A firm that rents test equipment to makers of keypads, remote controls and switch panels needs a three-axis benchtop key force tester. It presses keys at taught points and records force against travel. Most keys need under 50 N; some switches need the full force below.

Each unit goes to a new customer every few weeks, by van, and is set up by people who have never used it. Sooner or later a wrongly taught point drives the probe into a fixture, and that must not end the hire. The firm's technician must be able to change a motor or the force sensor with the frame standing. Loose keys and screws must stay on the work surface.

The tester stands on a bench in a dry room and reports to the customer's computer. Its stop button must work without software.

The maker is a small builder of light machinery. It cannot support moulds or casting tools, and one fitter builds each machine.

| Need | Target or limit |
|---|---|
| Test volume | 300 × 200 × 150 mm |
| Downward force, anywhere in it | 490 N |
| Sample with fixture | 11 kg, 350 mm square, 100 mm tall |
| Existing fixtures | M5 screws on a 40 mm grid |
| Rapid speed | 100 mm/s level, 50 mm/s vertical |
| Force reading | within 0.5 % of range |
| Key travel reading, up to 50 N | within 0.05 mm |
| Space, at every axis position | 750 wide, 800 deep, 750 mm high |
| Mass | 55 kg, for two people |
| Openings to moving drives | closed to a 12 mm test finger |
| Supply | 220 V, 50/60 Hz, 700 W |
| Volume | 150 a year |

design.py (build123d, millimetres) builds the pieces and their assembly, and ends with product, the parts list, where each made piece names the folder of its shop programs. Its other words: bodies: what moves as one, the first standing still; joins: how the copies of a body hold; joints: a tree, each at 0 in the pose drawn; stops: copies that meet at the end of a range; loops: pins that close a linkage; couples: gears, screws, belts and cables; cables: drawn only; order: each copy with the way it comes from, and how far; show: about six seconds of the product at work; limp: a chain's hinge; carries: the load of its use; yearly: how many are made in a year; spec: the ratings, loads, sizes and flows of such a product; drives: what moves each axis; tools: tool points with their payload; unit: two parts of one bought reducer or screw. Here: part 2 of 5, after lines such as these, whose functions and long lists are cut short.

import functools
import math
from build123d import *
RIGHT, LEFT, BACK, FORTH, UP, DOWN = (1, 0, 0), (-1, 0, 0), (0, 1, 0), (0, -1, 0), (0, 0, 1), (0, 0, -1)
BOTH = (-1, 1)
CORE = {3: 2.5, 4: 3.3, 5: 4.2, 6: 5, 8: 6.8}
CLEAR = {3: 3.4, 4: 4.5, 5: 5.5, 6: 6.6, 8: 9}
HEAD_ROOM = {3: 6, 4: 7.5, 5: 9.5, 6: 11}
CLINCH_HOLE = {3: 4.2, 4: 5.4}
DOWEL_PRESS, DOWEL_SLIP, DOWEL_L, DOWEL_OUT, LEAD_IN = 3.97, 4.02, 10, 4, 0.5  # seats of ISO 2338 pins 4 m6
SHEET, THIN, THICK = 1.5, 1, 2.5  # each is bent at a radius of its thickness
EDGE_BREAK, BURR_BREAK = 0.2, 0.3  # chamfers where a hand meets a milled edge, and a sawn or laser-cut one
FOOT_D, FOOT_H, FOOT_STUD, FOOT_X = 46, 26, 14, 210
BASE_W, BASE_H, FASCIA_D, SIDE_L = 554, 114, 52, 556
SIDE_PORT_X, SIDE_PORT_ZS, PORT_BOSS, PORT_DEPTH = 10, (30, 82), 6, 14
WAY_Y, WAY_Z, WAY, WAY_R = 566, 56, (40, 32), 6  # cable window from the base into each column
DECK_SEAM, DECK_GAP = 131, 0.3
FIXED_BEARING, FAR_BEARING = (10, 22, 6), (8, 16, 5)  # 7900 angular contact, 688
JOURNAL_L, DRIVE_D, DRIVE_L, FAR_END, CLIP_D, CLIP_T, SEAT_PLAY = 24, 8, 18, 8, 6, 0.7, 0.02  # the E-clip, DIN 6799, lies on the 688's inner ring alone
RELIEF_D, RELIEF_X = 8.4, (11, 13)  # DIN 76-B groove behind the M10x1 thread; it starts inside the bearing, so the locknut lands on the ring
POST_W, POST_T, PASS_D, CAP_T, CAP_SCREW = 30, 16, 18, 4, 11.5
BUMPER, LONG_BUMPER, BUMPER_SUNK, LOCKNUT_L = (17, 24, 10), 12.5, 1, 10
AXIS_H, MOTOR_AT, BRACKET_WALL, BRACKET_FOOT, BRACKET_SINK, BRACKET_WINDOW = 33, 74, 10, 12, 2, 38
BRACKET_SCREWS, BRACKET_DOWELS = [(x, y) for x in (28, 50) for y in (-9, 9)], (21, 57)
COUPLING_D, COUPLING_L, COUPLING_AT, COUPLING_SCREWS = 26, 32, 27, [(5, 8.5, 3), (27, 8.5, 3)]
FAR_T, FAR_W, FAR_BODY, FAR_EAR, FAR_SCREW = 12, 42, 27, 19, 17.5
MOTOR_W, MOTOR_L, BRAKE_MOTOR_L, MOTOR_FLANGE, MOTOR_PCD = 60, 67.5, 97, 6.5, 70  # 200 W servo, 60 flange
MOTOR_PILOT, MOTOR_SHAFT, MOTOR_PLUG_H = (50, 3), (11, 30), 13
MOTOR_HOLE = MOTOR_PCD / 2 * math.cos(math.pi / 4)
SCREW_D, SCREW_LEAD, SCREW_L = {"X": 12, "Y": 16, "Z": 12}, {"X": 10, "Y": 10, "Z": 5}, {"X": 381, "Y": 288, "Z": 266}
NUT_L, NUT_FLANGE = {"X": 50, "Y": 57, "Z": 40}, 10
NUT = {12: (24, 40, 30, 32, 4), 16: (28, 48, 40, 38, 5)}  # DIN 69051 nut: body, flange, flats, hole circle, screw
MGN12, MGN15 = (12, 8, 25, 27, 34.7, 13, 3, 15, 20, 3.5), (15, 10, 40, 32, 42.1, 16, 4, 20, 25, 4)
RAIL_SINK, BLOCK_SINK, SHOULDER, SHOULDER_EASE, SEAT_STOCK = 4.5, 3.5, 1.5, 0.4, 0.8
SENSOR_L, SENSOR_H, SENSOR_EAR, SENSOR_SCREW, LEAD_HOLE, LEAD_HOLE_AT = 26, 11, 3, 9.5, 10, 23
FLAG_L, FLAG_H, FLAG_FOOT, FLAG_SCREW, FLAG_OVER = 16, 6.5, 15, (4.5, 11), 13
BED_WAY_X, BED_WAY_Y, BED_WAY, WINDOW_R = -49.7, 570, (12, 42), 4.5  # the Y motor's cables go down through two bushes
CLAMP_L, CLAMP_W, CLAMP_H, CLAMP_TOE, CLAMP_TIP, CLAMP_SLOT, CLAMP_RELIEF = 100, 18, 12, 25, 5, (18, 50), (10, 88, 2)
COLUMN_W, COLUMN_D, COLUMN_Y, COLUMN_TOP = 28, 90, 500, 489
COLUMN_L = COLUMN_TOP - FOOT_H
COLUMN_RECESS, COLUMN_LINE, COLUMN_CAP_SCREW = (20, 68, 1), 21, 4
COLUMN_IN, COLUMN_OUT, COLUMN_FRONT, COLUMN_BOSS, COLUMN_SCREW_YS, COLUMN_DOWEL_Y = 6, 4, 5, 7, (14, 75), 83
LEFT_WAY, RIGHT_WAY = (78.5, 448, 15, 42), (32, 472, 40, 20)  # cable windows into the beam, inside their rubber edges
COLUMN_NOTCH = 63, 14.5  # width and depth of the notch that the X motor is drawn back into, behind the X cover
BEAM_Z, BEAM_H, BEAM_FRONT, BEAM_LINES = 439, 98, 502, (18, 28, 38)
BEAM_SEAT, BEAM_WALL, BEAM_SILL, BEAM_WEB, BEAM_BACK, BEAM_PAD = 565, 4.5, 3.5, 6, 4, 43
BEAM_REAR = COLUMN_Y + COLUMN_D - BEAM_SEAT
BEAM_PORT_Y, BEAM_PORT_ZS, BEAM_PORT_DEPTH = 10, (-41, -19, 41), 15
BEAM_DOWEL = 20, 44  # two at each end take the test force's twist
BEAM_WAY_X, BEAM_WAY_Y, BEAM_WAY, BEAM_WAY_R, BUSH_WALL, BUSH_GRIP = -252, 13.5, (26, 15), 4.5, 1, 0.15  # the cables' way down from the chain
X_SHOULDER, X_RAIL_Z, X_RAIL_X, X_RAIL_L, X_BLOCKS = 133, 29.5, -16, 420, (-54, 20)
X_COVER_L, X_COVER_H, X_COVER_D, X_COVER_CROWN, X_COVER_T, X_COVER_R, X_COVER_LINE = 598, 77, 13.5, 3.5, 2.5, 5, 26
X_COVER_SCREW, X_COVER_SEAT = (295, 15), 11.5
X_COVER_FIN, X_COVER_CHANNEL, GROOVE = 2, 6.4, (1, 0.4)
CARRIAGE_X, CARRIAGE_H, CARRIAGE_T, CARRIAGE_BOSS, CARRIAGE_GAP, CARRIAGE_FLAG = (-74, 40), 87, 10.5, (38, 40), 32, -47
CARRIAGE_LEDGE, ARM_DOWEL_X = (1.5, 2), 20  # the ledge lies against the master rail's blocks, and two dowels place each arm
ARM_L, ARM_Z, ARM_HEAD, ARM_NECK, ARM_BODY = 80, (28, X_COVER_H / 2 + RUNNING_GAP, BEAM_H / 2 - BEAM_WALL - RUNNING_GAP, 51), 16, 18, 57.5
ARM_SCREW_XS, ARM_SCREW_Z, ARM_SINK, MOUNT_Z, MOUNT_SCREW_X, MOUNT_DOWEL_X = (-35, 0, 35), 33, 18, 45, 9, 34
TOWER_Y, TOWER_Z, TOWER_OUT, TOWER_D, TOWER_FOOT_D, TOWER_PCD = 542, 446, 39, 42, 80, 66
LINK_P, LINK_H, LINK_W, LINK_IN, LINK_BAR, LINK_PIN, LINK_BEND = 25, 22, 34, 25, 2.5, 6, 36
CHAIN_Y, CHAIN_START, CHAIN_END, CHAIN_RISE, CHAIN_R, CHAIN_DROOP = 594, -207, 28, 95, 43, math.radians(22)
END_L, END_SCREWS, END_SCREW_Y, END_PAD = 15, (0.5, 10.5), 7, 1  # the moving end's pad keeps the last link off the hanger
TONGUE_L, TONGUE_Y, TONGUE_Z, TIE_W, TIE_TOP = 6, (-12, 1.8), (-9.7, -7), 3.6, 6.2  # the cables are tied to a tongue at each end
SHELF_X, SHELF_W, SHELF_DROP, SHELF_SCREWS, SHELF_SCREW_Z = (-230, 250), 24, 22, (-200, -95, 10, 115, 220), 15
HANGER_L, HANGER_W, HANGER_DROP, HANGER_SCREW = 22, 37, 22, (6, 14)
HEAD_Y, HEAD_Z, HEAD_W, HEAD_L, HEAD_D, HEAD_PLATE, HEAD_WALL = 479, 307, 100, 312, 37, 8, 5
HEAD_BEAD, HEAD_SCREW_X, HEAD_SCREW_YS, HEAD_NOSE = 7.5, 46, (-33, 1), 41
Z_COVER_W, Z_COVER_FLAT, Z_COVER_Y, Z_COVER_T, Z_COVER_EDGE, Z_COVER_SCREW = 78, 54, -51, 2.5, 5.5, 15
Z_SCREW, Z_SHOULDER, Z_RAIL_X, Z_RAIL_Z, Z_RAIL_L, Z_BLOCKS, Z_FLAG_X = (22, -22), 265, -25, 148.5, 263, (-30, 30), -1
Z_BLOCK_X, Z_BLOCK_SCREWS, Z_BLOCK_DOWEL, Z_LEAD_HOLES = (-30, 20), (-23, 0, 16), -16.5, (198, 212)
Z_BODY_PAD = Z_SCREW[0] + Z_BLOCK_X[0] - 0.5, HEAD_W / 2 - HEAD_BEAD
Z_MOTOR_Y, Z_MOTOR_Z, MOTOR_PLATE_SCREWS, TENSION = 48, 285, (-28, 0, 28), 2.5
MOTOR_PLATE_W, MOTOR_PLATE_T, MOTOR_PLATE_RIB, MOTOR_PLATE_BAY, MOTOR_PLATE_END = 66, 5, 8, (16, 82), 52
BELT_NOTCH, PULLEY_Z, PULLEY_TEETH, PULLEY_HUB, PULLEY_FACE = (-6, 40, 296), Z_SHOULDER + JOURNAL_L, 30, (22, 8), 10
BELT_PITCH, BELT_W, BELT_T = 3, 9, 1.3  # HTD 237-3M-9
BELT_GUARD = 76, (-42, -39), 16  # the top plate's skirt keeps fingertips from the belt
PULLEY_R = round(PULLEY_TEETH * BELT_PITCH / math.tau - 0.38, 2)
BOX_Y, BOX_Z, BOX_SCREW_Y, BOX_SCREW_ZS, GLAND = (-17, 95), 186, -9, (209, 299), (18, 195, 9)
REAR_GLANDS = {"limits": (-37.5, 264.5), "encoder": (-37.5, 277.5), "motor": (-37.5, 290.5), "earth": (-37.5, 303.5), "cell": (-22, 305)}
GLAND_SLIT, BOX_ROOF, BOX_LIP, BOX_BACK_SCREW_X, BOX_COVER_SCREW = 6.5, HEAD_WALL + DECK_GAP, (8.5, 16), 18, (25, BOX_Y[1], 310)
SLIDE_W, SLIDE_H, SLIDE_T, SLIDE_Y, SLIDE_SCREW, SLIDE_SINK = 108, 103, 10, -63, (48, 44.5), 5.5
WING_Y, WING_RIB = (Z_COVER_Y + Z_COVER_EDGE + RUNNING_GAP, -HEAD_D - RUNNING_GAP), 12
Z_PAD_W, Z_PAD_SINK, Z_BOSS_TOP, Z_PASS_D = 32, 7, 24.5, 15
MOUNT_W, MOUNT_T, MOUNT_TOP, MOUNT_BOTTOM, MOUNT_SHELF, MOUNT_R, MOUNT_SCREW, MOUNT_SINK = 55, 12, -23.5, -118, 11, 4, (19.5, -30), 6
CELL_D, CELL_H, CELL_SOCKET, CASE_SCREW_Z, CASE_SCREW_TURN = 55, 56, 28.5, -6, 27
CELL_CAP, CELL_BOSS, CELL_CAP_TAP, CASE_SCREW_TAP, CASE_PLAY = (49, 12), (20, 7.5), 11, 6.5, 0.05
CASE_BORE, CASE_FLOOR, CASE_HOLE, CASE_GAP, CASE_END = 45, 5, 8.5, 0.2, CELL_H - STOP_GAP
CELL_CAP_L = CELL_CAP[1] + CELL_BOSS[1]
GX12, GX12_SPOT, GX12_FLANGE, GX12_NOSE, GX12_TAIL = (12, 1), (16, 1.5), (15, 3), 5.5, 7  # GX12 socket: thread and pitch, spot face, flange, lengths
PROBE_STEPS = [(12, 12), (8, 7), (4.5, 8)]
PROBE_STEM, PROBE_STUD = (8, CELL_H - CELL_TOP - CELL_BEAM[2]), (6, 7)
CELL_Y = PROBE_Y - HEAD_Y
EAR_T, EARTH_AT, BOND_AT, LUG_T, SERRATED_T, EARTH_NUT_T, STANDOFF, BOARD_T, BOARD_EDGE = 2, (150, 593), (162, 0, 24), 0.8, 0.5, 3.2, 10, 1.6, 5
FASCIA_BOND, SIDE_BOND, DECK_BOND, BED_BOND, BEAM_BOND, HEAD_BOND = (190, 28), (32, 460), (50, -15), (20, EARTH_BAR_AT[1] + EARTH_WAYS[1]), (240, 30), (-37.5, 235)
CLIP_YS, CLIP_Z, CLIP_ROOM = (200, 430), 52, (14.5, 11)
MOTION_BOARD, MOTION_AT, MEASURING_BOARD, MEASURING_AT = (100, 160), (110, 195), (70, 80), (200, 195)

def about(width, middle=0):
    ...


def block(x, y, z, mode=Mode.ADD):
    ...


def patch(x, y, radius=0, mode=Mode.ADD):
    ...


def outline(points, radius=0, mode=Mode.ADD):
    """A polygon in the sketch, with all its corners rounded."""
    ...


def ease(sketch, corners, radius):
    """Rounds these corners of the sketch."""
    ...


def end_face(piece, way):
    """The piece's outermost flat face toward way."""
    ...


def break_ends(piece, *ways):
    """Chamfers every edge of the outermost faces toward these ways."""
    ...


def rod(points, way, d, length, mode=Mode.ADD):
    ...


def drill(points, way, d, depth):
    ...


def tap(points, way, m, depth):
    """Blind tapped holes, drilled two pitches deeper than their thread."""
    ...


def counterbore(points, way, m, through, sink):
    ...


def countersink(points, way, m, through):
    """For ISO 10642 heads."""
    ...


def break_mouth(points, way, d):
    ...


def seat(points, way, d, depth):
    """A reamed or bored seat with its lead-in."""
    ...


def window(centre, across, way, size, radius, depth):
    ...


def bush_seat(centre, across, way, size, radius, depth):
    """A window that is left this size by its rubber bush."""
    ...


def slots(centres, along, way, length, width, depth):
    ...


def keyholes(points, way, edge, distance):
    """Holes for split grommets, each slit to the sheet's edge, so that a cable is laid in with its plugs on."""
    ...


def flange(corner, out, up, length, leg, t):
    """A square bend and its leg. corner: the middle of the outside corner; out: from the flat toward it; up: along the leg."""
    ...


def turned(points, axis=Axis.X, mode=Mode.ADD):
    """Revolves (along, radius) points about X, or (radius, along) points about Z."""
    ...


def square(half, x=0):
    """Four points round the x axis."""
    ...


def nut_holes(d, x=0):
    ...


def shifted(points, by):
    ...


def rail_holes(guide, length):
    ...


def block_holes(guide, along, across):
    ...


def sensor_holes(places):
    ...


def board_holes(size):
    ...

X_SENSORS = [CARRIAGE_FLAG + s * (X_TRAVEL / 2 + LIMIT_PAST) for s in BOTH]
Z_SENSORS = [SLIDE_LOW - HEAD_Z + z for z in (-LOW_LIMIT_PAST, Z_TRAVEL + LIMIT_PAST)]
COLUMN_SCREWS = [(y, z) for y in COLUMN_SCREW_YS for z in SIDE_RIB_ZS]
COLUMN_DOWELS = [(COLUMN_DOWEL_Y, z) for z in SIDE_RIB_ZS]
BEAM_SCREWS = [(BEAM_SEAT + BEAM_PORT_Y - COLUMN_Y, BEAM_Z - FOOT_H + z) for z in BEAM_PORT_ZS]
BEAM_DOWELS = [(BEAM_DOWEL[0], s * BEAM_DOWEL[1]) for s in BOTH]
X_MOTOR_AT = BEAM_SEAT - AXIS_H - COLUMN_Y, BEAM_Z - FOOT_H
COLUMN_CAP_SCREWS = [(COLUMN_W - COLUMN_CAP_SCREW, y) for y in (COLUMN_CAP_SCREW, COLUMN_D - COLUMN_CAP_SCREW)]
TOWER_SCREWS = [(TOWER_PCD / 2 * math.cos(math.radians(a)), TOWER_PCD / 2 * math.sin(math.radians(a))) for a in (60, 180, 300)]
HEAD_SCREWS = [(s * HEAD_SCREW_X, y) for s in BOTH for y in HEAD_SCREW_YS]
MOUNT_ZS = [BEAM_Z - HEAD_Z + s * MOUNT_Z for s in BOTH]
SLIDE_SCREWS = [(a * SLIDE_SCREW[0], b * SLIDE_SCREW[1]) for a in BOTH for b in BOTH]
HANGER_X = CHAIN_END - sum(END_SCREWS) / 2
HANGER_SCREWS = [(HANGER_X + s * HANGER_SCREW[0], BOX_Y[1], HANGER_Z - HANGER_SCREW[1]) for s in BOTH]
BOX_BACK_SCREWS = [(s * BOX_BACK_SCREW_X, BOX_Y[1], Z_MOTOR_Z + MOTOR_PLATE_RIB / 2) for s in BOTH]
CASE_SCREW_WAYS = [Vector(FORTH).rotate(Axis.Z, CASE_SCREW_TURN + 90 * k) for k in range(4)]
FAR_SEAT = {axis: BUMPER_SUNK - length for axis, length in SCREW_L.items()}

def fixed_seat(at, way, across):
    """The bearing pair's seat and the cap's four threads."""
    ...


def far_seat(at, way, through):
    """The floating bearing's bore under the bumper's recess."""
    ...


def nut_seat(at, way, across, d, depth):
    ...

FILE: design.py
def make_clamp():
    """A strap that stands on heel and toe, with a slot for its screw."""
    with BuildPart() as clamp:
        with BuildSketch(Plane.XZ):
            outline([(0, 0), (CLAMP_L, 0), (CLAMP_L, CLAMP_TIP), (CLAMP_L - CLAMP_TOE, CLAMP_H), (0, CLAMP_H)])
            patch(CLAMP_RELIEF[:2], (0, CLAMP_RELIEF[2]), mode=Mode.SUBTRACT)
        extrude(amount=CLAMP_W / 2, both=True)
        slots([(sum(CLAMP_SLOT) / 2, 0, 0)], RIGHT, UP, CLAMP_SLOT[1] - CLAMP_SLOT[0] + CLEAR[5], CLEAR[5], CLAMP_H)
    return clamp.part


# Gantry
def column_profile(hand):
    """hand: 1 where the outer face lies toward +x."""
    near, far, deep = COLUMN_RECESS
    x0, x1, y0, y1, boss = COLUMN_IN, COLUMN_W - COLUMN_OUT, COLUMN_FRONT, COLUMN_D - COLUMN_OUT, COLUMN_BOSS
    outside = [(0, 0), (COLUMN_W, 0), (COLUMN_W, COLUMN_D), (0, COLUMN_D), (0, far), (deep, far - deep), (deep, near + deep), (0, near)]
    inside = [(x0, y0), (COLUMN_W - boss, y0), (COLUMN_W - boss, boss), (x1, boss), (x1, COLUMN_D - boss), (COLUMN_W - boss, COLUMN_D - boss), (COLUMN_W - boss, y1), (x0, y1)]
    with BuildSketch() as profile:
        outline([(hand * x, y) for x, y in outside], 1)
        outline([(hand * x, y) for x, y in inside], 0.8, Mode.SUBTRACT)
        patch(about(GROOVE[0], hand * COLUMN_LINE), (0, GROOVE[1]), mode=Mode.SUBTRACT)
    return profile.sketch


def column(hand, way):
    inward, outward, face = (-hand, 0, 0), (hand, 0, 0), hand * COLUMN_W
    with BuildPart() as post:
        extrude(column_profile(hand), COLUMN_L, dir=UP)
        break_ends(post, DOWN)
        drill([(0, y, z) for y, z in COLUMN_SCREWS + BEAM_SCREWS], outward, CLEAR[6], COLUMN_IN)
        drill([(face, y, z) for y, z in COLUMN_SCREWS + BEAM_SCREWS], inward, HEAD_ROOM[6], COLUMN_OUT)
        break_mouth([(face, y, z) for y, z in COLUMN_SCREWS + BEAM_SCREWS], inward, HEAD_ROOM[6])
        seat([(0, BEAM_SEAT - COLUMN_Y + y, BEAM_Z - FOOT_H + z) for y, z in BEAM_DOWELS], outward, DOWEL_SLIP, DOWEL_OUT + 1)
        seat([(0, y, z) for y, z in COLUMN_DOWELS], outward, DOWEL_SLIP, COLUMN_IN)
        window((0, WAY_Y - COLUMN_Y, WAY_Z), BACK, outward, WAY, WAY_R, COLUMN_IN + 1)
        bush_seat((0, way[0], way[1] - FOOT_H), BACK, outward, way[2:], WINDOW_R, COLUMN_IN + 1)
        drill([(hand * (X_COVER_SCREW[0] - BASE_W / 2), 0, BEAM_Z - FOOT_H + s * X_COVER_SCREW[1]) for s in BOTH], BACK, 3, COLUMN_FRONT)
        tap([(hand * x, y, COLUMN_L) for x, y in COLUMN_CAP_SCREWS], DOWN, 3, 8)
    return post.part


def make_right_column():
    (y, z), (width, depth) = X_MOTOR_AT, COLUMN_NOTCH
    with BuildPart() as post:
        add(column(1, RIGHT_WAY))
        window((0, y - 4, z), BACK, RIGHT, (width + 8, width), 4.5, depth)
        drill(shifted(square(MOTOR_HOLE), (COLUMN_W, y, z)), LEFT, HEAD_ROOM[4], COLUMN_W - depth)  # the X motor's screws come out here
        break_mouth(shifted(square(MOTOR_HOLE), (COLUMN_W, y, z)), LEFT, HEAD_ROOM[4])
    return post.part


def make_left_column():
    centre = (-COLUMN_W, TOWER_Y - COLUMN_Y, TOWER_Z - FOOT_H)
    with BuildPart() as post:
        add(column(-1, LEFT_WAY))
        drill(shifted([(0, y, z) for y, z in TOWER_SCREWS], centre), RIGHT, 4, COLUMN_OUT)
        drill([centre], RIGHT, 14, COLUMN_OUT)  # the tower's lead
    return post.part


def make_column_cap():
    with BuildPart() as cap:
        with BuildSketch():
            patch((0, COLUMN_W), about(COLUMN_D), 1)
            with Locations(*[(x, y - COLUMN_D / 2) for x, y in COLUMN_CAP_SCREWS]):
                Circle(CLEAR[3] / 2, mode=Mode.SUBTRACT)
        extrude(amount=SHEET)
    return cap.part


def beam_profile(stock=0):
    """An open channel for the drive in front of a closed box for stiffness and cables."""
    top, inner, lip, rail = BEAM_H / 2, BEAM_H / 2 - BEAM_WALL, BEAM_FRONT - BEAM_SEAT, X_RAIL_Z - MGN12[0] / 2
    with BuildSketch() as profile:
        outline([(lip, top), (lip, inner), (0, inner), (0, BEAM_SILL - top), (lip, BEAM_SILL - top), (lip, -top), (BEAM_REAR, -top), (BEAM_REAR, top)], 1)
        patch((BEAM_WEB, BEAM_REAR - BEAM_BACK), (-inner, inner), 1, Mode.SUBTRACT)
        patch((-stock, BEAM_WEB), about(BEAM_PAD))
        for y in BEAM_LINES:
            patch(about(GROOVE[0], lip + y), (top - GROOVE[1], top), mode=Mode.SUBTRACT)
        for s in BOTH:
            shoulder = rail - SHOULDER_EASE * (s > 0)
            patch((-SHOULDER, 0), (s * BEAM_PAD / 2, s * shoulder))
            patch((BEAM_PORT_Y, BEAM_REAR - 1), (s * (BEAM_DOWEL[1] - 5), s * (top - 1)))
            if stock:
                patch((-stock, 0), (s * shoulder, s * (rail + MGN12[0] + 1)))
        for z in BEAM_PORT_ZS:
            patch((BEAM_WEB - 1, BEAM_PORT_Y), about(2 * PORT_BOSS - 1, z))
        with Locations(*[(BEAM_PORT_Y, z) for z in BEAM_PORT_ZS]):
            Circle(PORT_BOSS - 0.5)
            Circle(CORE[6] / 2, mode=Mode.SUBTRACT)
    return profile.sketch


def make_beam():
    on_web = lambda points: [(x, 0, z) for x, z in points]
    mouth = (BEAM_WAY_X, BEAM_WAY_Y, BEAM_H / 2)
    with BuildPart() as beam:
        extrude(Plane.YZ * beam_profile(), BASE_W / 2, both=True)
        break_ends(beam, LEFT, RIGHT)
        for s in BOTH:
            drill([(s * BASE_W / 2, BEAM_PORT_Y, z) for z in BEAM_PORT_ZS], (-s, 0, 0), 6, BEAM_PORT_DEPTH)
            seat([(s * BASE_W / 2, y, z) for y, z in BEAM_DOWELS], (-s, 0, 0), DOWEL_PRESS, DOWEL_L - 2)
        drill(on_web([(X_RAIL_X + u, s * X_RAIL_Z) for s in BOTH for u in rail_holes(MGN12, X_RAIL_L)] + [(x, 0) for x in sensor_holes(X_SENSORS)]), BACK, 3, BEAM_WEB)
        drill(on_web([(X_SHOULDER + u, v) for u, v in BRACKET_SCREWS] + [BEAM_BOND]), BACK, 4, BEAM_WEB)
        drill(on_web([(X_SHOULDER + FAR_SEAT["X"] - FAR_T / 2, s * FAR_SCREW) for s in BOTH]), BACK, 4, BEAM_PORT_Y + PORT_BOSS)
        seat(on_web([(X_SHOULDER + u, 0) for u in BRACKET_DOWELS]), BACK, DOWEL_PRESS, BEAM_WEB)
        drill(on_web([(x - LEAD_HOLE_AT, 0) for x in X_SENSORS]), BACK, LEAD_HOLE, BEAM_WEB)
        drill([(x, BEAM_REAR, BEAM_H / 2 - SHELF_SCREW_Z) for x in SHELF_SCREWS], FORTH, 3, BEAM_BACK)
        window(mouth, RIGHT, DOWN, BEAM_WAY, BEAM_WAY_R, BEAM_H / 2 - BEAM_PORT_ZS[-1] + PORT_BOSS)
        bush_seat(mouth, RIGHT, DOWN, BEAM_WAY, BEAM_WAY_R, BEAM_WALL)
    return beam.part


def x_cover_profile():
    """Crowned, with its edges turned back; two pairs of fins bear on the columns beside the screws."""
    def shell(inset):
        with BuildSketch() as face:
            half, edge = X_COVER_H / 2 - inset, X_COVER_CROWN - X_COVER_D + inset
            with BuildLine():
                ThreePointArc((edge, -half), (inset - X_COVER_D, 0), (edge, half))
                Polyline((edge, half), (0, half), (0, -half), (edge, -half))
            make_face()
            fillet(face.vertices().group_by(Axis.X)[0], X_COVER_R - inset)
        return face.sketch

    radius = (X_COVER_H ** 2 / 4 + X_COVER_CROWN ** 2) / (2 * X_COVER_CROWN)
    line = radius - math.sqrt(radius ** 2 - X_COVER_LINE ** 2) - X_COVER_D
    with BuildSketch() as profile:
        add(shell(0))
        add(shell(X_COVER_T), mode=Mode.SUBTRACT)
        for s in BOTH:
            patch((X_COVER_T - X_COVER_D, 0), about(X_COVER_CHANNEL + 2 * X_COVER_FIN, s * X_COVER_SCREW[1]))
            patch((X_COVER_T - X_COVER_SEAT, 0), about(X_COVER_CHANNEL, s * X_COVER_SCREW[1]), mode=Mode.SUBTRACT)
            patch((-X_COVER_D, line + GROOVE[1]), about(GROOVE[0], s * X_COVER_LINE), mode=Mode.SUBTRACT)
    return profile.sketch


def make_x_cover():
    screws = [(a * X_COVER_SCREW[0], -X_COVER_D, b * X_COVER_SCREW[1]) for a in BOTH for b in BOTH]
    with BuildPart() as cover:
        extrude(Plane.YZ * x_cover_profile(), X_COVER_L / 2, both=True)
        break_ends(cover, LEFT, RIGHT)
        counterbore(screws, BACK, 3, X_COVER_D, X_COVER_D - X_COVER_SEAT)
    return cover.part


def make_x_carriage():
    """Lies on the four blocks, forked to pass the motor bracket, with the nut's boss at its left end"""
    left, right = CARRIAGE_X
    fork, axis, ledge = left + CARRIAGE_BOSS[0], MGN12[5] - AXIS_H, -X_RAIL_Z - MGN12[3] / 2
    with BuildPart() as carriage:
        with BuildSketch(Plane.XZ):
            patch(CARRIAGE_X, about(CARRIAGE_H))
            patch((fork, right + 10), about(CARRIAGE_GAP), 5.5, Mode.SUBTRACT)
        extrude(amount=CARRIAGE_T)
        block(CARRIAGE_X, (-CARRIAGE_T, CARRIAGE_LEDGE[1]), (ledge - CARRIAGE_LEDGE[0], ledge))
        block((left, fork), (-CARRIAGE_BOSS[1], 0), about(CARRIAGE_GAP - 1))
        nut_seat((left, axis, 0), RIGHT, UP, SCREW_D["X"], CARRIAGE_BOSS[0])
        counterbore([(x, -CARRIAGE_T, z) for x, z in block_holes(MGN12, X_BLOCKS, about(2 * X_RAIL_Z))], BACK, 3, CARRIAGE_T, BLOCK_SINK)
        drill([(x, 0, s * ARM_SCREW_Z) for x in ARM_SCREW_XS for s in BOTH], FORTH, 4, CARRIAGE_T)
        seat([(a * ARM_DOWEL_X, -CARRIAGE_T, b * ARM_SCREW_Z) for a in BOTH for b in BOTH], BACK, DOWEL_PRESS, CARRIAGE_T)
        tap([(CARRIAGE_FLAG + s * FLAG_SCREW[0], 0, -FLAG_SCREW[1]) for s in BOTH], FORTH, 3, 6)
    return carriage.part


def make_x_arm():
    """Reaches from the carriage through the slot beside the cover to the head"""
    low, neck, wall, top = ARM_Z
    with BuildPart() as arm:
        with BuildSketch(Plane.YZ):
            outline([(0, neck), (ARM_NECK, neck), (ARM_NECK, low), (ARM_BODY, low), (ARM_BODY, wall), (ARM_HEAD, wall), (ARM_HEAD, top), (0, top)])
        extrude(amount=ARM_L / 2, both=True)
        counterbore([(x, ARM_NECK, ARM_SCREW_Z) for x in ARM_SCREW_XS], BACK, 4, ARM_BODY - ARM_NECK, ARM_SINK)
        tap([(s * MOUNT_SCREW_X, 0, MOUNT_Z) for s in BOTH], BACK, 5, 12.2)
        seat([(s * MOUNT_DOWEL_X, 0, MOUNT_Z) for s in BOTH], BACK, DOWEL_PRESS, DOWEL_L - 2)  # only the upper arm takes the head's dowels
        seat([(s * ARM_DOWEL_X, ARM_BODY, ARM_SCREW_Z) for s in BOTH], FORTH, DOWEL_SLIP, DOWEL_L - 3)
    return arm.part


def make_chain_shelf():
    """Widens the beam's top for the chain"""
    with BuildPart() as shelf:
        block(SHELF_X, (2 * SHEET, SHELF_W), (-SHEET, 0))
        flange((sum(SHELF_X) / 2, 0, 0), FORTH, DOWN, SHELF_X[1] - SHELF_X[0], SHELF_DROP, SHEET)
        chamfer([*end_face(shelf, BACK).edges().filter_by(Axis.X), end_face(shelf, DOWN).edges().sort_by(Axis.Y)[-1]], BURR_BREAK)
        drill([(x, 0, -SHELF_SCREW_Z) for x in SHELF_SCREWS], BACK, CLEAR[3], SHEET)
        drill([(CHAIN_START - x, CHAIN_Y + END_SCREW_Y - COLUMN_Y - COLUMN_D, 0) for x in END_SCREWS], DOWN, CLINCH_HOLE[3], SHEET)
    return shelf.part


def make_chain_hanger():
    """Holds the chain's moving end behind the motor box"""
    with BuildPart() as hanger:
        block(about(HANGER_L), (2 * THICK, HANGER_W), (-THICK, 0))
        flange((0, 0, 0), FORTH, DOWN, HANGER_L, HANGER_DROP, THICK)
        drill([(s * HANGER_SCREW[0], 0, -HANGER_SCREW[1]) for s in BOTH], BACK, CLEAR[3], THICK)
        drill([(CHAIN_END - HANGER_X - x, CHAIN_Y + END_SCREW_Y - HEAD_Y - BOX_Y[1], 0) for x in END_SCREWS], DOWN, CLINCH_HOLE[3], THICK)
    return hanger.part


# Z head
def z_body_profile(stock=0):
    half, inner, bead, rail = HEAD_W / 2, HEAD_W / 2 - HEAD_WALL, HEAD_W / 2 - HEAD_BEAD, Z_RAIL_X + MGN15[0] / 2
    right = [(bead, 0), (bead, -2.5), (inner, -2.5), (inner, 8 - HEAD_D), (bead, 8 - HEAD_D), (bead, -HEAD_D), (half, -HEAD_D), (half, HEAD_WALL)]
    with BuildSketch() as profile:
        outline(right + [(-x, y) for x, y in right[::-1]], 1)
        patch((rail, rail + 2), (-SHOULDER, 0))
        patch(Z_BODY_PAD, (-SHOULDER, 0), mode=Mode.SUBTRACT)
        if stock:
            patch(Z_BODY_PAD, (-stock, 0))
            patch((rail - MGN15[0] - 1, rail), (-stock, 0))
    return profile.sketch


def make_z_body():
    on_back = lambda points: [(x, 0, z) for x, z in points]
    block_z, plate_z = Z_SHOULDER + POST_T / 2, Z_MOTOR_Z + MOTOR_PLATE_RIB / 2
    with BuildPart() as body:
        extrude(z_body_profile(), HEAD_L, dir=UP)
        for z, way in ((0, UP), (HEAD_L, DOWN)):
            tap([(x, y, z) for x, y in HEAD_SCREWS], way, 3, 8.5)
        drill(on_back([(Z_RAIL_X, Z_RAIL_Z + u) for u in rail_holes(MGN15, Z_RAIL_L)] + [(Z_FLAG_X, z) for z in sensor_holes(Z_SENSORS)]), BACK, 3, HEAD_WALL)
        countersink(on_back([(s * MOUNT_SCREW_X, z) for s in BOTH for z in MOUNT_ZS]), BACK, 5, HEAD_WALL)
        seat([(s * MOUNT_DOWEL_X, HEAD_WALL, MOUNT_ZS[1]) for s in BOTH], FORTH, DOWEL_SLIP, HEAD_WALL)
        drill(on_back([HEAD_BOND]), BACK, 4, HEAD_WALL)
        seat(on_back([(Z_SCREW[0] + Z_BLOCK_DOWEL, block_z)]), BACK, DOWEL_PRESS, HEAD_WALL)
        drill(on_back([(Z_SCREW[0] + x, block_z) for x in Z_BLOCK_SCREWS] + [(x, plate_z) for x in MOTOR_PLATE_SCREWS]), BACK, CLEAR[4], HEAD_WALL)
        drill(on_back([(Z_FLAG_X, z) for z in Z_LEAD_HOLES]), BACK, LEAD_HOLE, HEAD_WALL)
        window((sum(BELT_NOTCH[:2]) / 2, 0, BELT_NOTCH[2] + 15), RIGHT, BACK, (BELT_NOTCH[1] - BELT_NOTCH[0], 30), 3.5, HEAD_WALL)
        for s in BOTH:
            drill([(s * HEAD_W / 2, BOX_SCREW_Y, z) for z in BOX_SCREW_ZS], (-s, 0, 0), 3, HEAD_WALL)
    return body.part


def z_cover_profile():
    half, flat = Z_COVER_W / 2, Z_COVER_FLAT / 2
    with BuildSketch() as profile:
        with BuildLine():
            Line((0, 0), (flat, 0))
            TangentArc((flat, 0), (half, Z_COVER_EDGE - 1.5), tangent=(1, 0))
            Polyline((half, Z_COVER_EDGE - 1.5), (half, Z_COVER_EDGE), (half - Z_COVER_T, Z_COVER_EDGE))
            TangentArc((flat, Z_COVER_T), (half - Z_COVER_T, Z_COVER_EDGE), tangent=(1, 0))
            Line((flat, Z_COVER_T), (0, Z_COVER_T))
            mirror(about=Plane.YZ)
        make_face()
        for s in BOTH:
            patch((s * (flat - GROOVE[0]), s * flat), (0, GROOVE[1]), mode=Mode.SUBTRACT)
    return profile.sketch


def make_z_cover():
    with BuildPart() as cover:
        extrude(z_cover_profile(), HEAD_L / 2 + HEAD_PLATE, both=True)
        break_ends(cover, UP, DOWN)
        drill([(a * Z_COVER_SCREW, 0, b * (HEAD_L + HEAD_PLATE) / 2) for a in BOTH for b in BOTH], BACK, CLEAR[3], Z_COVER_T)
    return cover.part


def head_plate(hand):
    """Closes an end of the Z body and carries the cover on its nose. hand: 1 at the top."""
    nose, half = Z_COVER_Y + Z_COVER_T, HEAD_W / 2
    right = [(Z_COVER_FLAT / 2 - 1, nose), (Z_COVER_W / 2 + 1.5, -HEAD_NOSE), (half, -HEAD_NOSE), (half, HEAD_WALL)]
    with BuildPart() as plate:
        with BuildSketch() as plan:
            outline(right + [(-x, y) for x, y in right[::-1]])
            ease(plan, [(s * right[1][0], -HEAD_NOSE) for s in BOTH], 7.5)
            ease(plan, [(s * half, -HEAD_NOSE) for s in BOTH], 4)
        extrude(amount=hand * HEAD_PLATE)
        counterbore([(x, y, hand * HEAD_PLATE) for x, y in HEAD_SCREWS], (0, 0, -hand), 3, HEAD_PLATE, BLOCK_SINK)
        tap([(s * Z_COVER_SCREW, nose, hand * HEAD_PLATE / 2) for s in BOTH], BACK, 3, 7)
    return plate.part


def make_top_plate():
    with BuildPart() as plate:
        add(head_plate(1))
        block(about(BELT_GUARD[0]), BELT_GUARD[1], (-BELT_GUARD[2], 0))
    return plate.part


def make_bottom_plate():
    with BuildPart() as plate:
        add(head_plate(-1))
        far_seat((*Z_SCREW, 0), DOWN, HEAD_PLATE)
    return plate.part


def make_z_bearing_block():
    """Takes the test force from the screw into the body's back wall"""
    wall = -Z_SCREW[1]
    with BuildPart() as housing:
        block(Z_BLOCK_X, (-POST_W / 2, wall), (0, POST_T))
        fixed_seat((0, 0, 0), UP, FORTH)
        tap([(x, wall, POST_T / 2) for x in Z_BLOCK_SCREWS], FORTH, 4, 8.1)
        seat([(Z_BLOCK_DOWEL, wall, POST_T / 2)], FORTH, DOWEL_SLIP, DOWEL_L - 3)
    return housing.part

def make_motor_plate():
    """Carries the Z motor in slots, which tension the belt; the nuts lie low between two ribs, clear of the belt"""
    half, front, rear = MOTOR_PLATE_W / 2, HEAD_WALL - Z_MOTOR_Y, BOX_Y[1] - SHEET - Z_MOTOR_Y
    bay = [y - Z_MOTOR_Y for y in MOTOR_PLATE_BAY]
    right = [(half, front), (half, bay[1]), (MOTOR_PLATE_END / 2, rear)]
    with BuildPart() as plate:
        with BuildSketch():
            outline(right + [(-x, y) for x, y in right[::-1]])
        extrude(amount=MOTOR_PLATE_RIB)
        block(about(MOTOR_PLATE_W), bay, (MOTOR_PLATE_T, MOTOR_PLATE_RIB), Mode.SUBTRACT)
        slots([(0, 0, 0)], BACK, UP, MOTOR_PILOT[0] + 0.2 + 2 * TENSION, MOTOR_PILOT[0] + 0.2, MOTOR_PLATE_T)
        slots([(x, y, 0) for _, x, y in square(MOTOR_HOLE)], BACK, UP, CLEAR[4] + 2 * TENSION, CLEAR[4], MOTOR_PLATE_T)
        tap([(x, front, MOTOR_PLATE_RIB / 2) for x in MOTOR_PLATE_SCREWS], BACK, 4, 8.1)
        tap([(s * BOX_BACK_SCREW_X, rear, MOTOR_PLATE_RIB / 2) for s in BOTH], FORTH, 4, 8.1)
    return plate.part


def make_motor_box():
    """Back, right side and floor: they stay on the head with the chain's hanger and the cables."""
    half, top, left, middle = HEAD_W / 2 + SHEET, HEAD_L + HEAD_PLATE, DECK_GAP - HEAD_W / 2, (BOX_Z + HEAD_L + HEAD_PLATE) / 2
    front, rear = BOX_Y
    flat_w, flat_h = half - 2 * SHEET - left, top - BOX_Z - 4 * SHEET
    with BuildPart() as box:
        block((left, left + flat_w), (rear - SHEET, rear), about(flat_h, middle))
        flange((half, rear, middle), RIGHT, FORTH, flat_h, rear - front, SHEET)
        block((half - SHEET, half), (front, rear - 2 * SHEET - 1), (BOX_Z, top))
        flange((left + flat_w / 2, rear, BOX_Z), DOWN, FORTH, flat_w, rear - BOX_ROOF, SHEET)
        block((left, -left), (BOX_ROOF, rear - 2 * SHEET - 1), (BOX_Z, BOX_Z + SHEET))
        drill([(half, BOX_SCREW_Y, z) for z in BOX_SCREW_ZS], LEFT, CLEAR[3], SHEET)
        drill(BOX_BACK_SCREWS, FORTH, CLEAR[4], SHEET)
        drill([*HANGER_SCREWS, BOX_COVER_SCREW], FORTH, CLINCH_HOLE[3], SHEET)
        keyholes([(half, *GLAND[:2])], LEFT, FORTH, GLAND[0] - front)
        for name, (x, z) in REAR_GLANDS.items():
            keyholes([(x, rear, z)], FORTH, *((UP, top - z) if name == "cell" else (LEFT, x - left)))
    return box.part


def make_box_cover():
    """Top and left side of the motor box: it lifts off the belt and the motor's plugs."""
    half, top, right = HEAD_W / 2 + SHEET, HEAD_L + HEAD_PLATE, HEAD_W / 2 - DECK_GAP
    front, rear = BOX_Y
    flat_w, flat_l = half - 2 * SHEET + right, rear - SHEET - BOX_ROOF
    with BuildPart() as cover:
        block((right - flat_w, right), (BOX_ROOF, BOX_ROOF + flat_l), (top - SHEET, top))
        flange((-half, BOX_ROOF + flat_l / 2, top), LEFT, DOWN, flat_l, top - BOX_Z, SHEET)
        block((-half, SHEET - half), (front, rear), (BOX_Z, top - 2 * SHEET - 1))
        flange((right - flat_w / 2, rear + SHEET, top), BACK, DOWN, flat_w, BOX_LIP[0], SHEET)
        block((0, right), (rear, rear + SHEET), (top - BOX_LIP[1], top - BOX_LIP[0]))
        drill([(-half, BOX_SCREW_Y, z) for z in BOX_SCREW_ZS], RIGHT, CLEAR[3], SHEET)
        drill([BOX_COVER_SCREW], BACK, CLEAR[3], SHEET)
    return cover.part


def make_z_carriage():
    """Its wings pass through the slots beside the cover, and their ribs carry the slide plate."""
    front, rear = WING_Y
    bottom, d = -SLIDE_H / 2, SCREW_D["Z"]
    with BuildPart() as carriage:
        block(about(SLIDE_W), WING_Y, about(SLIDE_H))
        for s in BOTH:
            block((s * (SLIDE_W / 2 - WING_RIB), s * SLIDE_W / 2), (SLIDE_Y + SLIDE_T, front), about(SLIDE_H))
        with BuildSketch(Plane.XZ.offset(-rear)) as pad:  # seat of the blocks
            patch(about(Z_PAD_W, Z_RAIL_X), about(SLIDE_H))
            patch((Z_RAIL_X, Z_SCREW[0]), (bottom, Z_BOSS_TOP))
            ease(pad, [(Z_RAIL_X + Z_PAD_W / 2, Z_BOSS_TOP)], 5.5)
        extrude(amount=rear + MGN15[5])
        with BuildSketch(Plane.XZ.offset(-rear)) as rib:  # seat of the flag
            patch((Z_FLAG_X - FLAG_FOOT, Z_SCREW[0]), about(FLAG_L))
            patch(about(POST_W, Z_SCREW[0]), (bottom, Z_BOSS_TOP))
            ease(rib, [(Z_SCREW[0] - POST_W / 2, z) for z in about(FLAG_L)], 5.5)
        extrude(amount=rear + FLAG_OVER)
        block(about(POST_W, Z_SCREW[0]), (rear, Z_SCREW[1] + POST_W / 2 + 1), (bottom, Z_BOSS_TOP))  # the nut's boss
        drill([(*Z_SCREW, bottom)], UP, Z_PASS_D, SLIDE_H)
        nut_seat((*Z_SCREW, bottom), UP, FORTH, d, NUT_L["Z"] - NUT_FLANGE + 1)
        counterbore([(x, front, z) for z, x in block_holes(MGN15, Z_BLOCKS, [Z_RAIL_X])], BACK, 3, -MGN15[5] - front, Z_PAD_SINK)
        drill([(x, SLIDE_Y + SLIDE_T, z) for x, z in SLIDE_SCREWS], BACK, 5, rear - SLIDE_Y - SLIDE_T)
        tap([(Z_FLAG_X - FLAG_SCREW[1], -FLAG_OVER, s * FLAG_SCREW[0]) for s in BOTH], FORTH, 3, 6)
    return carriage.part


def make_slide_plate():
    with BuildPart() as plate:
        block(about(SLIDE_W), (0, SLIDE_T), about(SLIDE_H))
        counterbore([(x, 0, z) for x, z in SLIDE_SCREWS], BACK, 5, SLIDE_T, SLIDE_SINK)
        drill([(s * MOUNT_SCREW[0], 0, MOUNT_SCREW[1]) for s in BOTH], BACK, 6, SLIDE_T)
    return plate.part


def make_cell_bracket():
    """An angle whose shelf is rounded to the cell."""
    rear = SLIDE_Y - CELL_Y
    with BuildPart() as bracket:
        with BuildSketch():
            Circle(MOUNT_W / 2)
            patch(about(MOUNT_W), (0, rear))
        extrude(amount=MOUNT_SHELF)
        block(about(MOUNT_W), (rear - MOUNT_T, rear), (0, MOUNT_TOP - MOUNT_BOTTOM))
        fillet([e for e in bracket.edges().filter_by(Axis.X) if (e.center() - Vector(0, rear - MOUNT_T, MOUNT_SHELF)).length < 0.01], MOUNT_R)
        counterbore([(s * MOUNT_SCREW[0], rear - MOUNT_T, MOUNT_SCREW[1] - MOUNT_BOTTOM) for s in BOTH], BACK, 6, MOUNT_T, MOUNT_SINK)
        countersink([(0, 0, MOUNT_SHELF)], DOWN, 8, MOUNT_SHELF)
    return bracket.part


def case_screw(way, d):
    """Where one of the case's four screws meets that diameter."""
    return way * d / 2 + Vector(0, 0, CASE_SCREW_Z)


def make_cell_cap():
    """Hangs the load cell under the bracket, and takes the overload from the step in the case"""
    r, t, boss, edge = (CELL_CAP[0] - CASE_PLAY) / 2, CELL_CAP[1], CELL_BOSS[0] / 2, LEAD_IN
    with BuildPart() as cap:
        turned([(0, 0), (r - edge, 0), (r, -edge), (r, edge - t), (r - edge, -t), (boss, -t), (boss, edge - CELL_CAP_L), (boss - edge, -CELL_CAP_L), (0, -CELL_CAP_L)], Axis.Z)
        drill([(0, 0, 0)], DOWN, PROBE_STUD[0], CELL_CAP_L)
        tap([(0, 0, 0)], DOWN, 8, CELL_CAP_TAP)
        for way in CASE_SCREW_WAYS:
            tap([case_screw(way, CELL_CAP[0])], -way, 3, CASE_SCREW_TAP)
    return cap.part


def make_cell_case():
    """A cup round the load cell; its floor is the stop that the probe's collar lands on."""
    r, mouth, step, floor, edge = CELL_D / 2, CELL_CAP[0] / 2, -CELL_CAP[1], CASE_FLOOR - CASE_END, LEAD_IN
    with BuildPart() as case:
        turned([(mouth + edge, -CASE_GAP), (r - edge, -CASE_GAP), (r, -CASE_GAP - edge), (r, edge - CASE_END), (r - edge, -CASE_END), (CASE_HOLE / 2, -CASE_END),
                (CASE_HOLE / 2, floor), (CASE_BORE / 2, floor), (CASE_BORE / 2, step), (mouth, step), (mouth, -CASE_GAP - edge)], Axis.Z)
        for way in CASE_SCREW_WAYS:
            countersink([case_screw(way, CELL_D)], -way, 3, r - mouth + 1)
        drill([(r, 0, -CELL_SOCKET)], LEFT, *GX12_SPOT)
        drill([(r, 0, -CELL_SOCKET)], LEFT, GX12[0], r / 2)
    return case.part


def make_probe():
    """Three steps under a stem that passes the case's floor, and an M6 stud with a relief at its shoulder."""
    (m, length), (stem, neck) = PROBE_STUD, PROBE_STEM
    top = neck + length
    points, z = [(0, top), (m / 2 - 0.7, top), (m / 2, top - 0.7), (m / 2, neck + 2), (m / 2 - 0.7, neck + 2), (m / 2 - 0.7, neck), (stem / 2, neck), (stem / 2, 0)], 0
    for d, step in PROBE_STEPS:
        points += [(d / 2, z), (d / 2, z - step + 0.3), (d / 2 - 0.3, z - step)]
        z -= step
    with BuildPart() as probe:
        turned(points + [(0, z)], Axis.Z)
    return probe.part


def circuit_board(size):
    with BuildPart() as board:
        with BuildSketch():
            RectangleRounded(*size, 2)
            with Locations(*board_holes(size)):
                Circle(3.2 / 2, mode=Mode.SUBTRACT)
        extrude(amount=BOARD_T)
    return board.part


def make_motion_board():
    """Step and direction for the drives, limits, buttons, stop circuit, tower and fan"""
    return circuit_board(MOTION_BOARD)


def make_measuring_board():
    """24-bit converter for the cell, counter for the Z encoder, and the serial line to the computer"""
    return circuit_board(MEASURING_BOARD)


# Bought parts, to their catalogue sizes
ORIGIN = [(0, 0, 0)]


def hexagon(at, way, flats, length, mode=Mode.ADD):
    with BuildSketch(Plane(origin=at, z_dir=way)) as face:
        RegularPolygon(flats / 2, 6, major_radius=False)
    extrude(face.sketch, length, mode=mode)


@functools.cache
def make_fastener(name):
    standard, size = name.split()
    m, *length = (float(v) for v in size.lstrip("M").split("x"))
    r, length = m / 2, sum(length)
    shank = [(0, -length), (r - 0.35, -length), (r, 0.35 - length)]
    with BuildPart() as part:
        if standard == "ISO4762":
            head, key = {3: (5.5, 2.5), 4: (7, 3), 5: (8.5, 4), 6: (10, 5)}[m]
            turned(shank + [(r, 0), (head / 2, 0), (head / 2, 0.9 * m), (head / 2 - 0.1 * m, m), (0, m)], Axis.Z)
            hexagon((0, 0, m), DOWN, key, 0.55 * m, Mode.SUBTRACT)
        elif standard == "ISO7380":
            head, high, key = {3: (5.7, 1.65, 2), 4: (7.6, 2.2, 2.5)}[m]
            with BuildSketch(Plane.XZ):
                with BuildLine():
                    Polyline((0.4 * m, high), (0, high), *shank, (r, 0), (head / 2, 0), (head / 2, 0.15 * high))
                    RadiusArc((0.4 * m, high), (head / 2, 0.15 * high), m)
                make_face()
            revolve(axis=Axis.Z)
            hexagon((0, 0, high), DOWN, key, 0.65 * high, Mode.SUBTRACT)
        elif standard == "ISO7045":
            head, high = {3: (5.6, 2.4), 4: (8, 3.1)}[m]
            with BuildSketch(Plane.XZ):
                with BuildLine():
                    Polyline((0.3 * head, high), (0, high), *shank, (r, 0), (head / 2, 0), (head / 2, 0.45 * high))
                    RadiusArc((0.3 * head, high), (head / 2, 0.45 * high), high)
                make_face()
            revolve(axis=Axis.Z)
            for a, b in ((m, m / 5), (m / 5, m)):
                block(about(a), about(b), (high / 2, high), Mode.SUBTRACT)
        elif standard == "ISO10642":
            turned(shank + [(r, -0.62 * m), (1.12 * m, 0), (0, 0)], Axis.Z)
            hexagon((0, 0, 0), DOWN, {3: 2, 5: 3, 8: 5}[m], 0.4 * m, Mode.SUBTRACT)
        elif standard == "ISO4026":
            turned(shank + [(r, 0), (0, 0)], Axis.Z)
            hexagon((0, 0, 0), DOWN, r, r, Mode.SUBTRACT)
        elif standard == "ROD":
            turned(shank + [(r, 0), (0, 0)], Axis.Z)
        elif standard in ("ISO2338", "STUD"):
            turned([(0, 0), (r - 0.4 * (standard != "STUD"), 0), (r, 0.4), (r, length - 0.4), (r - 0.4, length), (0, length)], Axis.Z)
        else:
            if standard == "ISO4032":
                hexagon((0, 0, 0), UP, {3: 5.5, 4: 7}[m], 0.8 * m)
            elif standard == "ISO7089":
                rod(ORIGIN, UP, 9, 0.8)
            elif standard == "CLINCH":
                rod(ORIGIN, UP, {3: 6.3, 4: 7.9}[m], m / 2)
                rod(ORIGIN, DOWN, CLINCH_HOLE[m], 0.9)
            elif standard == "STANDOFF":
                rod(ORIGIN, UP, CLINCH_HOLE[m], length)
            drill([(0, 0, -1)], UP, m + 0.3 * (standard == "ISO7089"), length + m + 1)
    return part.part


def make_clip():
    with BuildPart() as clip:
        with BuildSketch():
            Circle(CLIP_D)
            Circle(CLIP_D / 2, mode=Mode.SUBTRACT)
            patch((0, CLIP_D), about(5.3), mode=Mode.SUBTRACT)
        extrude(amount=CLIP_T)
    return clip.part


def make_inner_ring(size):
    bore, outside, width = size
    with BuildPart() as ring:
        rod(ORIGIN, UP, bore + 0.32 * (outside - bore), width)
        drill(ORIGIN, UP, bore, width)
    return ring.part


def make_outer_ring(size):
    """With its seals, which lie 0.3 under its faces."""
    bore, outside, width = size
    r0, r1, r2 = bore / 2 + 0.16 * (outside - bore) + 0.03, outside / 2 - 0.14 * (outside - bore), outside / 2
    with BuildPart() as ring:
        turned([(r0, 0.3), (r1, 0.3), (r1, 0), (r2, 0), (r2, width), (r1, width), (r1, width - 0.3), (r0, width - 0.3)], Axis.Z)
    return ring.part


def make_ball_screw(axis):
    """Ends machined for a pair of 7900 bearings with an M10x1 locknut, and a 688 with an E-clip."""
    r, length, journal, far = SCREW_D[axis] / 2, SCREW_L[axis], FIXED_BEARING[0] / 2, FAR_BEARING[0] / 2
    groove, tip = -length - FAR_BEARING[2], JOURNAL_L + DRIVE_L
    collars = [(6 - length, 6), (8 - length, r), (-16, r), (-14, 6)] if r > 6 else []
    relief = [(RELIEF_X[0], journal), *((x, RELIEF_D / 2) for x in RELIEF_X), (RELIEF_X[1], journal)]
    with BuildPart() as shaft:
        turned([(-length - FAR_END, 0), (-length - FAR_END, far - 0.3), (0.3 - length - FAR_END, far), (groove - CLIP_T - 0.05, far), (groove - CLIP_T - 0.05, CLIP_D / 2), (groove, CLIP_D / 2), (groove, far), (-length, far), (-length, 6),
                *collars, (0, 6), (0, journal), *relief, (JOURNAL_L - LEAD_IN, journal), (JOURNAL_L, journal - LEAD_IN), (JOURNAL_L, DRIVE_D / 2), (tip - LEAD_IN, DRIVE_D / 2), (tip, DRIVE_D / 2 - LEAD_IN), (tip, 0)])
        block((JOURNAL_L + 1, tip), about(DRIVE_D), (DRIVE_D / 2 - 0.5, DRIVE_D), Mode.SUBTRACT)
    return shaft.part


def make_ball_nut(axis):
    d = SCREW_D[axis]
    body, rim, flats, _, m = NUT[d]
    with BuildPart() as nut:
        rod(ORIGIN, LEFT, rim, NUT_FLANGE)
        block((-NUT_FLANGE, 0), about(flats), about(rim), Mode.INTERSECT)
        rod(ORIGIN, RIGHT, body - SEAT_PLAY, NUT_L[axis] - NUT_FLANGE)
        drill([(-NUT_FLANGE, 0, 0)], RIGHT, d + 0.1, NUT_L[axis])
        drill(nut_holes(d), LEFT, CLEAR[m], NUT_FLANGE)
    return nut.part


def make_locknut():
    with BuildPart() as nut:
        rod(ORIGIN, RIGHT, 13, LOCKNUT_L / 2)
        hexagon((LOCKNUT_L / 2, 0, 0), RIGHT, 14, LOCKNUT_L / 2)
        drill(ORIGIN, RIGHT, FIXED_BEARING[0], LOCKNUT_L)
    return nut.part


def make_shim(size):
    bore, outside, t = size
    with BuildPart() as shim:
        rod(ORIGIN, UP, outside - 0.1, t)
        drill(ORIGIN, UP, bore, t)
    return shim.part


def make_bumper(length):
    with BuildPart() as bumper:
        turned([(0, BUMPER[0] / 2), (0, BUMPER[1] / 2), (length - 1, BUMPER[1] / 2), (length, BUMPER[1] / 2 - 1), (length, BUMPER[0] / 2)])
    return bumper.part


def make_coupling():
    """Two slit hubs, each drawn shut by a screw, with the disc pack between them."""
    hub = 13
    with BuildPart() as coupling:
        rod(ORIGIN, RIGHT, COUPLING_D - 3, COUPLING_L)
        for x, way, bore in ((0, RIGHT, DRIVE_D), (COUPLING_L, LEFT, MOTOR_SHAFT[0])):
            rod([(x, 0, 0)], way, COUPLING_D, hub)
            drill([(x, 0, 0)], way, bore, COUPLING_L / 2)
            block((x, x + way[0] * (hub + 1)), (0, COUPLING_D), about(1), Mode.SUBTRACT)
        drill(COUPLING_SCREWS, UP, HEAD_ROOM[3], COUPLING_D)
        drill(COUPLING_SCREWS, DOWN, CLEAR[3], COUPLING_SCREWS[0][2])
        drill(COUPLING_SCREWS, DOWN, 3, COUPLING_D)
    return coupling.part


def motor_plugs(length):
    """The middles of the power and the encoder plug."""
    return [(22, 12, MOTOR_W / 2 + 7.5), (length - 22, -12, MOTOR_W / 2 + 7.5)]


def make_motor(length):
    """Its face is at x = 0 and its shaft points to -x; the body's corners are relieved for the four screws."""
    with BuildPart() as motor:
        with BuildSketch(Plane.YZ):
            RectangleRounded(MOTOR_W, MOTOR_W, 4)
        extrude(amount=length)
        for _, y, z in square(MOTOR_W / 2 - 2):
            window((MOTOR_FLANGE, y, z), BACK, RIGHT, (16, 16), 4, length)
        rod(ORIGIN, LEFT, MOTOR_PILOT[0] - SEAT_PLAY, MOTOR_PILOT[1])
        drill(square(MOTOR_HOLE), RIGHT, CLEAR[4], MOTOR_FLANGE)
        drill([(-MOTOR_PILOT[1], 0, 0)], RIGHT, MOTOR_SHAFT[0] + 0.06, MOTOR_PILOT[1] + length - 15)
        drill([(10, 0, 0)], RIGHT, 28.6, 30.1)
        for x, y, _ in motor_plugs(length):
            block(about(16, x), about(14, y), (MOTOR_W / 2, MOTOR_W / 2 + MOTOR_PLUG_H))
    return motor.part


def make_rotor():
    d, out = MOTOR_SHAFT
    with BuildPart() as rotor:
        turned([(-out, 0), (-out, d / 2 - LEAD_IN), (LEAD_IN - out, d / 2), (10.05, d / 2), (10.05, 14), (40.05, 14), (40.05, d / 2), (50, d / 2), (50, 0)])
        block((-out, -MOTOR_PILOT[1] - 1), about(d), (d / 2 - 0.5, d), Mode.SUBTRACT)
    return rotor.part


def make_pulley(bore, flanges):
    """With one flange it has only the lower, so that the belt slides on from above."""
    hub_d, hub_l = PULLEY_HUB
    with BuildPart() as pulley:
        with BuildSketch(Plane.XY.offset(hub_l + 1)):
            Circle(PULLEY_R)
            with PolarLocations(PULLEY_R - 0.3, PULLEY_TEETH):
                Circle(0.9, mode=Mode.SUBTRACT)
        extrude(amount=PULLEY_FACE)
        rod(ORIGIN, UP, hub_d, hub_l)
        rod([(0, 0, hub_l), (0, 0, hub_l + 1 + PULLEY_FACE)][:flanges], UP, 32, 1)
        drill(ORIGIN, UP, bore, hub_l + PULLEY_FACE + 2)
        drill([(0, 0, hub_l / 2)], FORTH, 4, hub_d / 2)
    return pulley.part


def make_belt():
    ends = Z_SCREW, (0, Z_MOTOR_Y)
    middle = (Vector(ends[0]) + Vector(ends[1])) / 2
    with BuildPart() as belt:
        with BuildSketch():
            SlotCenterPoint(middle, ends[0], 2 * (PULLEY_R + BELT_T))
            SlotCenterPoint(middle, ends[0], 2 * PULLEY_R, mode=Mode.SUBTRACT)
        extrude(amount=BELT_W)
    return belt.part


def rail_section(guide, play=0):
    w, h = guide[0] / 2 + play, guide[1] + play
    right = [(w, 0), (w, guide[1] - 3.8), (w - 1.2, guide[1] - 2.6), (w, guide[1] - 1.4), (w, h)]
    return right + [(-y, z) for y, z in right[::-1]]


def make_rail(guide, length):
    with BuildPart() as rail:
        with BuildSketch(Plane.YZ):
            outline(rail_section(guide))
        extrude(amount=length / 2, both=True)
        counterbore([(x, 0, guide[1]) for x in rail_holes(guide, length)], DOWN, 3, guide[1], RAIL_SINK)
    return rail.part


def make_guide_block(guide):
    """A steel body between two lower end caps with their wipers."""
    width, length, height, under = guide[3:7]
    with BuildPart() as runner:
        block(about(length - 13), about(width), (under, height))
        block(about(length), about(width - 0.6), (under, height - 0.5))
        with BuildSketch(Plane.YZ):
            outline(rail_section(guide, 0.03))
        extrude(amount=length, both=True, mode=Mode.SUBTRACT)
        tap([(x, y, height) for x, y in block_holes(guide, [0], [0])], DOWN, 3, guide[9])
    return runner.part


def make_limit_switch():
    with BuildPart() as switch:
        block(about(SENSOR_L), about(7), (0, SENSOR_EAR))
        block(about(7), about(13.5), (0, SENSOR_H))
        block(about(7), about(5), (4.5, SENSOR_H), Mode.SUBTRACT)
        drill([(x, 0, 0) for x in sensor_holes([0])], UP, 3.2, SENSOR_EAR)
    return switch.part


def link_cheek(inner, start, end):
    """One layer of a link's side: the inner one is round at the link's own pin, the outer one at the next."""
    r, notch = LINK_H / 2, LINK_H / 2 * math.tan(math.radians(LINK_BEND + 1))
    nose, hollow, way = (0, LINK_P, -1) if inner else (LINK_P, 0, 1)
    with BuildSketch() as cheek:
        patch((start, end), about(LINK_H))
        if start <= nose <= end:
            with Locations((nose, 0)):
                Circle(r)
                if not inner:
                    Circle(LINK_PIN / 2 + 0.1, mode=Mode.SUBTRACT)
        if start <= hollow <= end:
            with Locations((hollow, 0)):
                Circle(r + 0.2, mode=Mode.SUBTRACT)
            outline([(hollow, 0), (hollow + way * notch, r), (hollow, r)], mode=Mode.SUBTRACT)
            outline([(hollow, 0), (hollow + way * 2.5, -r), (hollow, -r)], mode=Mode.SUBTRACT)
    return cheek.sketch


def chain_piece(start, end, bars):
    step = (LINK_W - LINK_IN) / 4
    with BuildPart() as link:
        for s in BOTH:
            side = lambda y: Plane.XZ.offset(-s * y)
            extrude(side(LINK_IN / 2) * link_cheek(True, start, end), step, dir=(0, s, 0))
            extrude(side(LINK_IN / 2 + step) * link_cheek(False, start, end), step, dir=(0, s, 0))
            if start <= 0:
                rod([(0, s * (LINK_IN / 2 + step), 0)], (0, s, 0), LINK_PIN, step)
        for x, s in bars:
            block(x, about(LINK_IN + 0.01), (s * LINK_H / 2, s * (LINK_H / 2 - LINK_BAR)))
    return link.part


def make_link():
    return chain_piece(0, LINK_P, [((6, 16), 1), ((2, 21), -1)])


def make_fixed_end():
    with BuildPart() as end:
        add(chain_piece(LINK_P - END_L, LINK_P, []))
        block((LINK_P - END_L, LINK_P - 11.5), about(LINK_W), (-LINK_H / 2, LINK_BAR - LINK_H / 2))
        block((LINK_P - END_L, LINK_P + 1.5), about(LINK_IN - 0.4), (-LINK_H / 2, LINK_BAR - LINK_H / 2))
        block((LINK_P - END_L - TONGUE_L, LINK_P - END_L + 1), TONGUE_Y, TONGUE_Z)
        drill([(LINK_P - x, END_SCREW_Y, -LINK_H / 2) for x in END_SCREWS], UP, CLEAR[3], LINK_BAR)
    return end.part


def make_moving_end():
    with BuildPart() as end:
        add(chain_piece(0, END_L, [((-3, END_L), 1)]))
        block((END_L - 1, END_L + TONGUE_L), TONGUE_Y, [-z for z in TONGUE_Z])
        block((-3, END_L), about(LINK_IN), (LINK_H / 2, LINK_H / 2 + END_PAD))
        drill([(x, END_SCREW_Y, LINK_H / 2 + END_PAD) for x in END_SCREWS], DOWN, CLEAR[3], LINK_BAR + END_PAD)
    return end.part


def make_cable_tie():
    with BuildPart() as tie:
        with BuildSketch(Plane.YZ):
            patch((TONGUE_Y[0] - 1, TONGUE_Y[1] + 1), (TONGUE_Z[0] - 1, TIE_TOP + 1), 1)
            patch((TONGUE_Y[1], TONGUE_Y[1] + 4.5), (TIE_TOP - 4, TIE_TOP + 1))
            patch(TONGUE_Y, (TONGUE_Z[0], TIE_TOP), mode=Mode.SUBTRACT)
        extrude(amount=TIE_W / 2, both=True)
    return tie.part


def make_cable_bush():
    with BuildPart() as bush:
        rod(ORIGIN, DOWN, LEAD_HOLE + 2 * BUSH_GRIP, BEAM_WEB)
        drill(ORIGIN, DOWN, LEAD_HOLE - 2 * BUSH_WALL, BEAM_WEB)
    return bush.part


def make_edge_bush(way, radius, wall, lip=True):
    with BuildPart() as bush:
        for rim, height in [(BUSH_WALL + BUSH_GRIP, -wall)] + [(2 * BUSH_WALL, BUSH_WALL)] * lip:
            with BuildSketch():
                RectangleRounded(way[0] + 2 * rim, way[1] + 2 * rim, radius + rim)
                RectangleRounded(*way, radius, mode=Mode.SUBTRACT)
            extrude(amount=height)
    return bush.part


def make_edge_strip():
    """Lines the arch over the X motor's cables."""
    width, height = RIGHT_WAY[2:]
    with BuildPart() as strip:
        with BuildSketch():
            RectangleRounded(width + 2 * BUSH_WALL, height + 2 * BUSH_WALL, WINDOW_R + BUSH_WALL)
            RectangleRounded(width, height, WINDOW_R, mode=Mode.SUBTRACT)
            patch((-width, width), (-height, 0), mode=Mode.SUBTRACT)
        extrude(amount=COLUMN_IN)
    return strip.part


def make_cable_clip():
    """A loop on an adhesive pad, for the mains cables along the right side."""
    with BuildPart() as clip:
        block(about(20), about(20), (0, 2))
        block(about(5), about(CLIP_ROOM[1] + 3), (2, CLIP_ROOM[0] + 3.5))
        block(about(5), about(CLIP_ROOM[1]), (2, CLIP_ROOM[0] + 2), Mode.SUBTRACT)
    return clip.part


def make_foot():
    r = FOOT_D / 2
    with BuildPart() as foot:
        turned([(0, 0), (r - 1, 0), (r, 1), (r, 6), (r - 6, FOOT_H - 8), (r - 10, FOOT_H), (4, FOOT_H), (4, FOOT_H + FOOT_STUD), (0, FOOT_H + FOOT_STUD)], Axis.Z)
    return foot.part
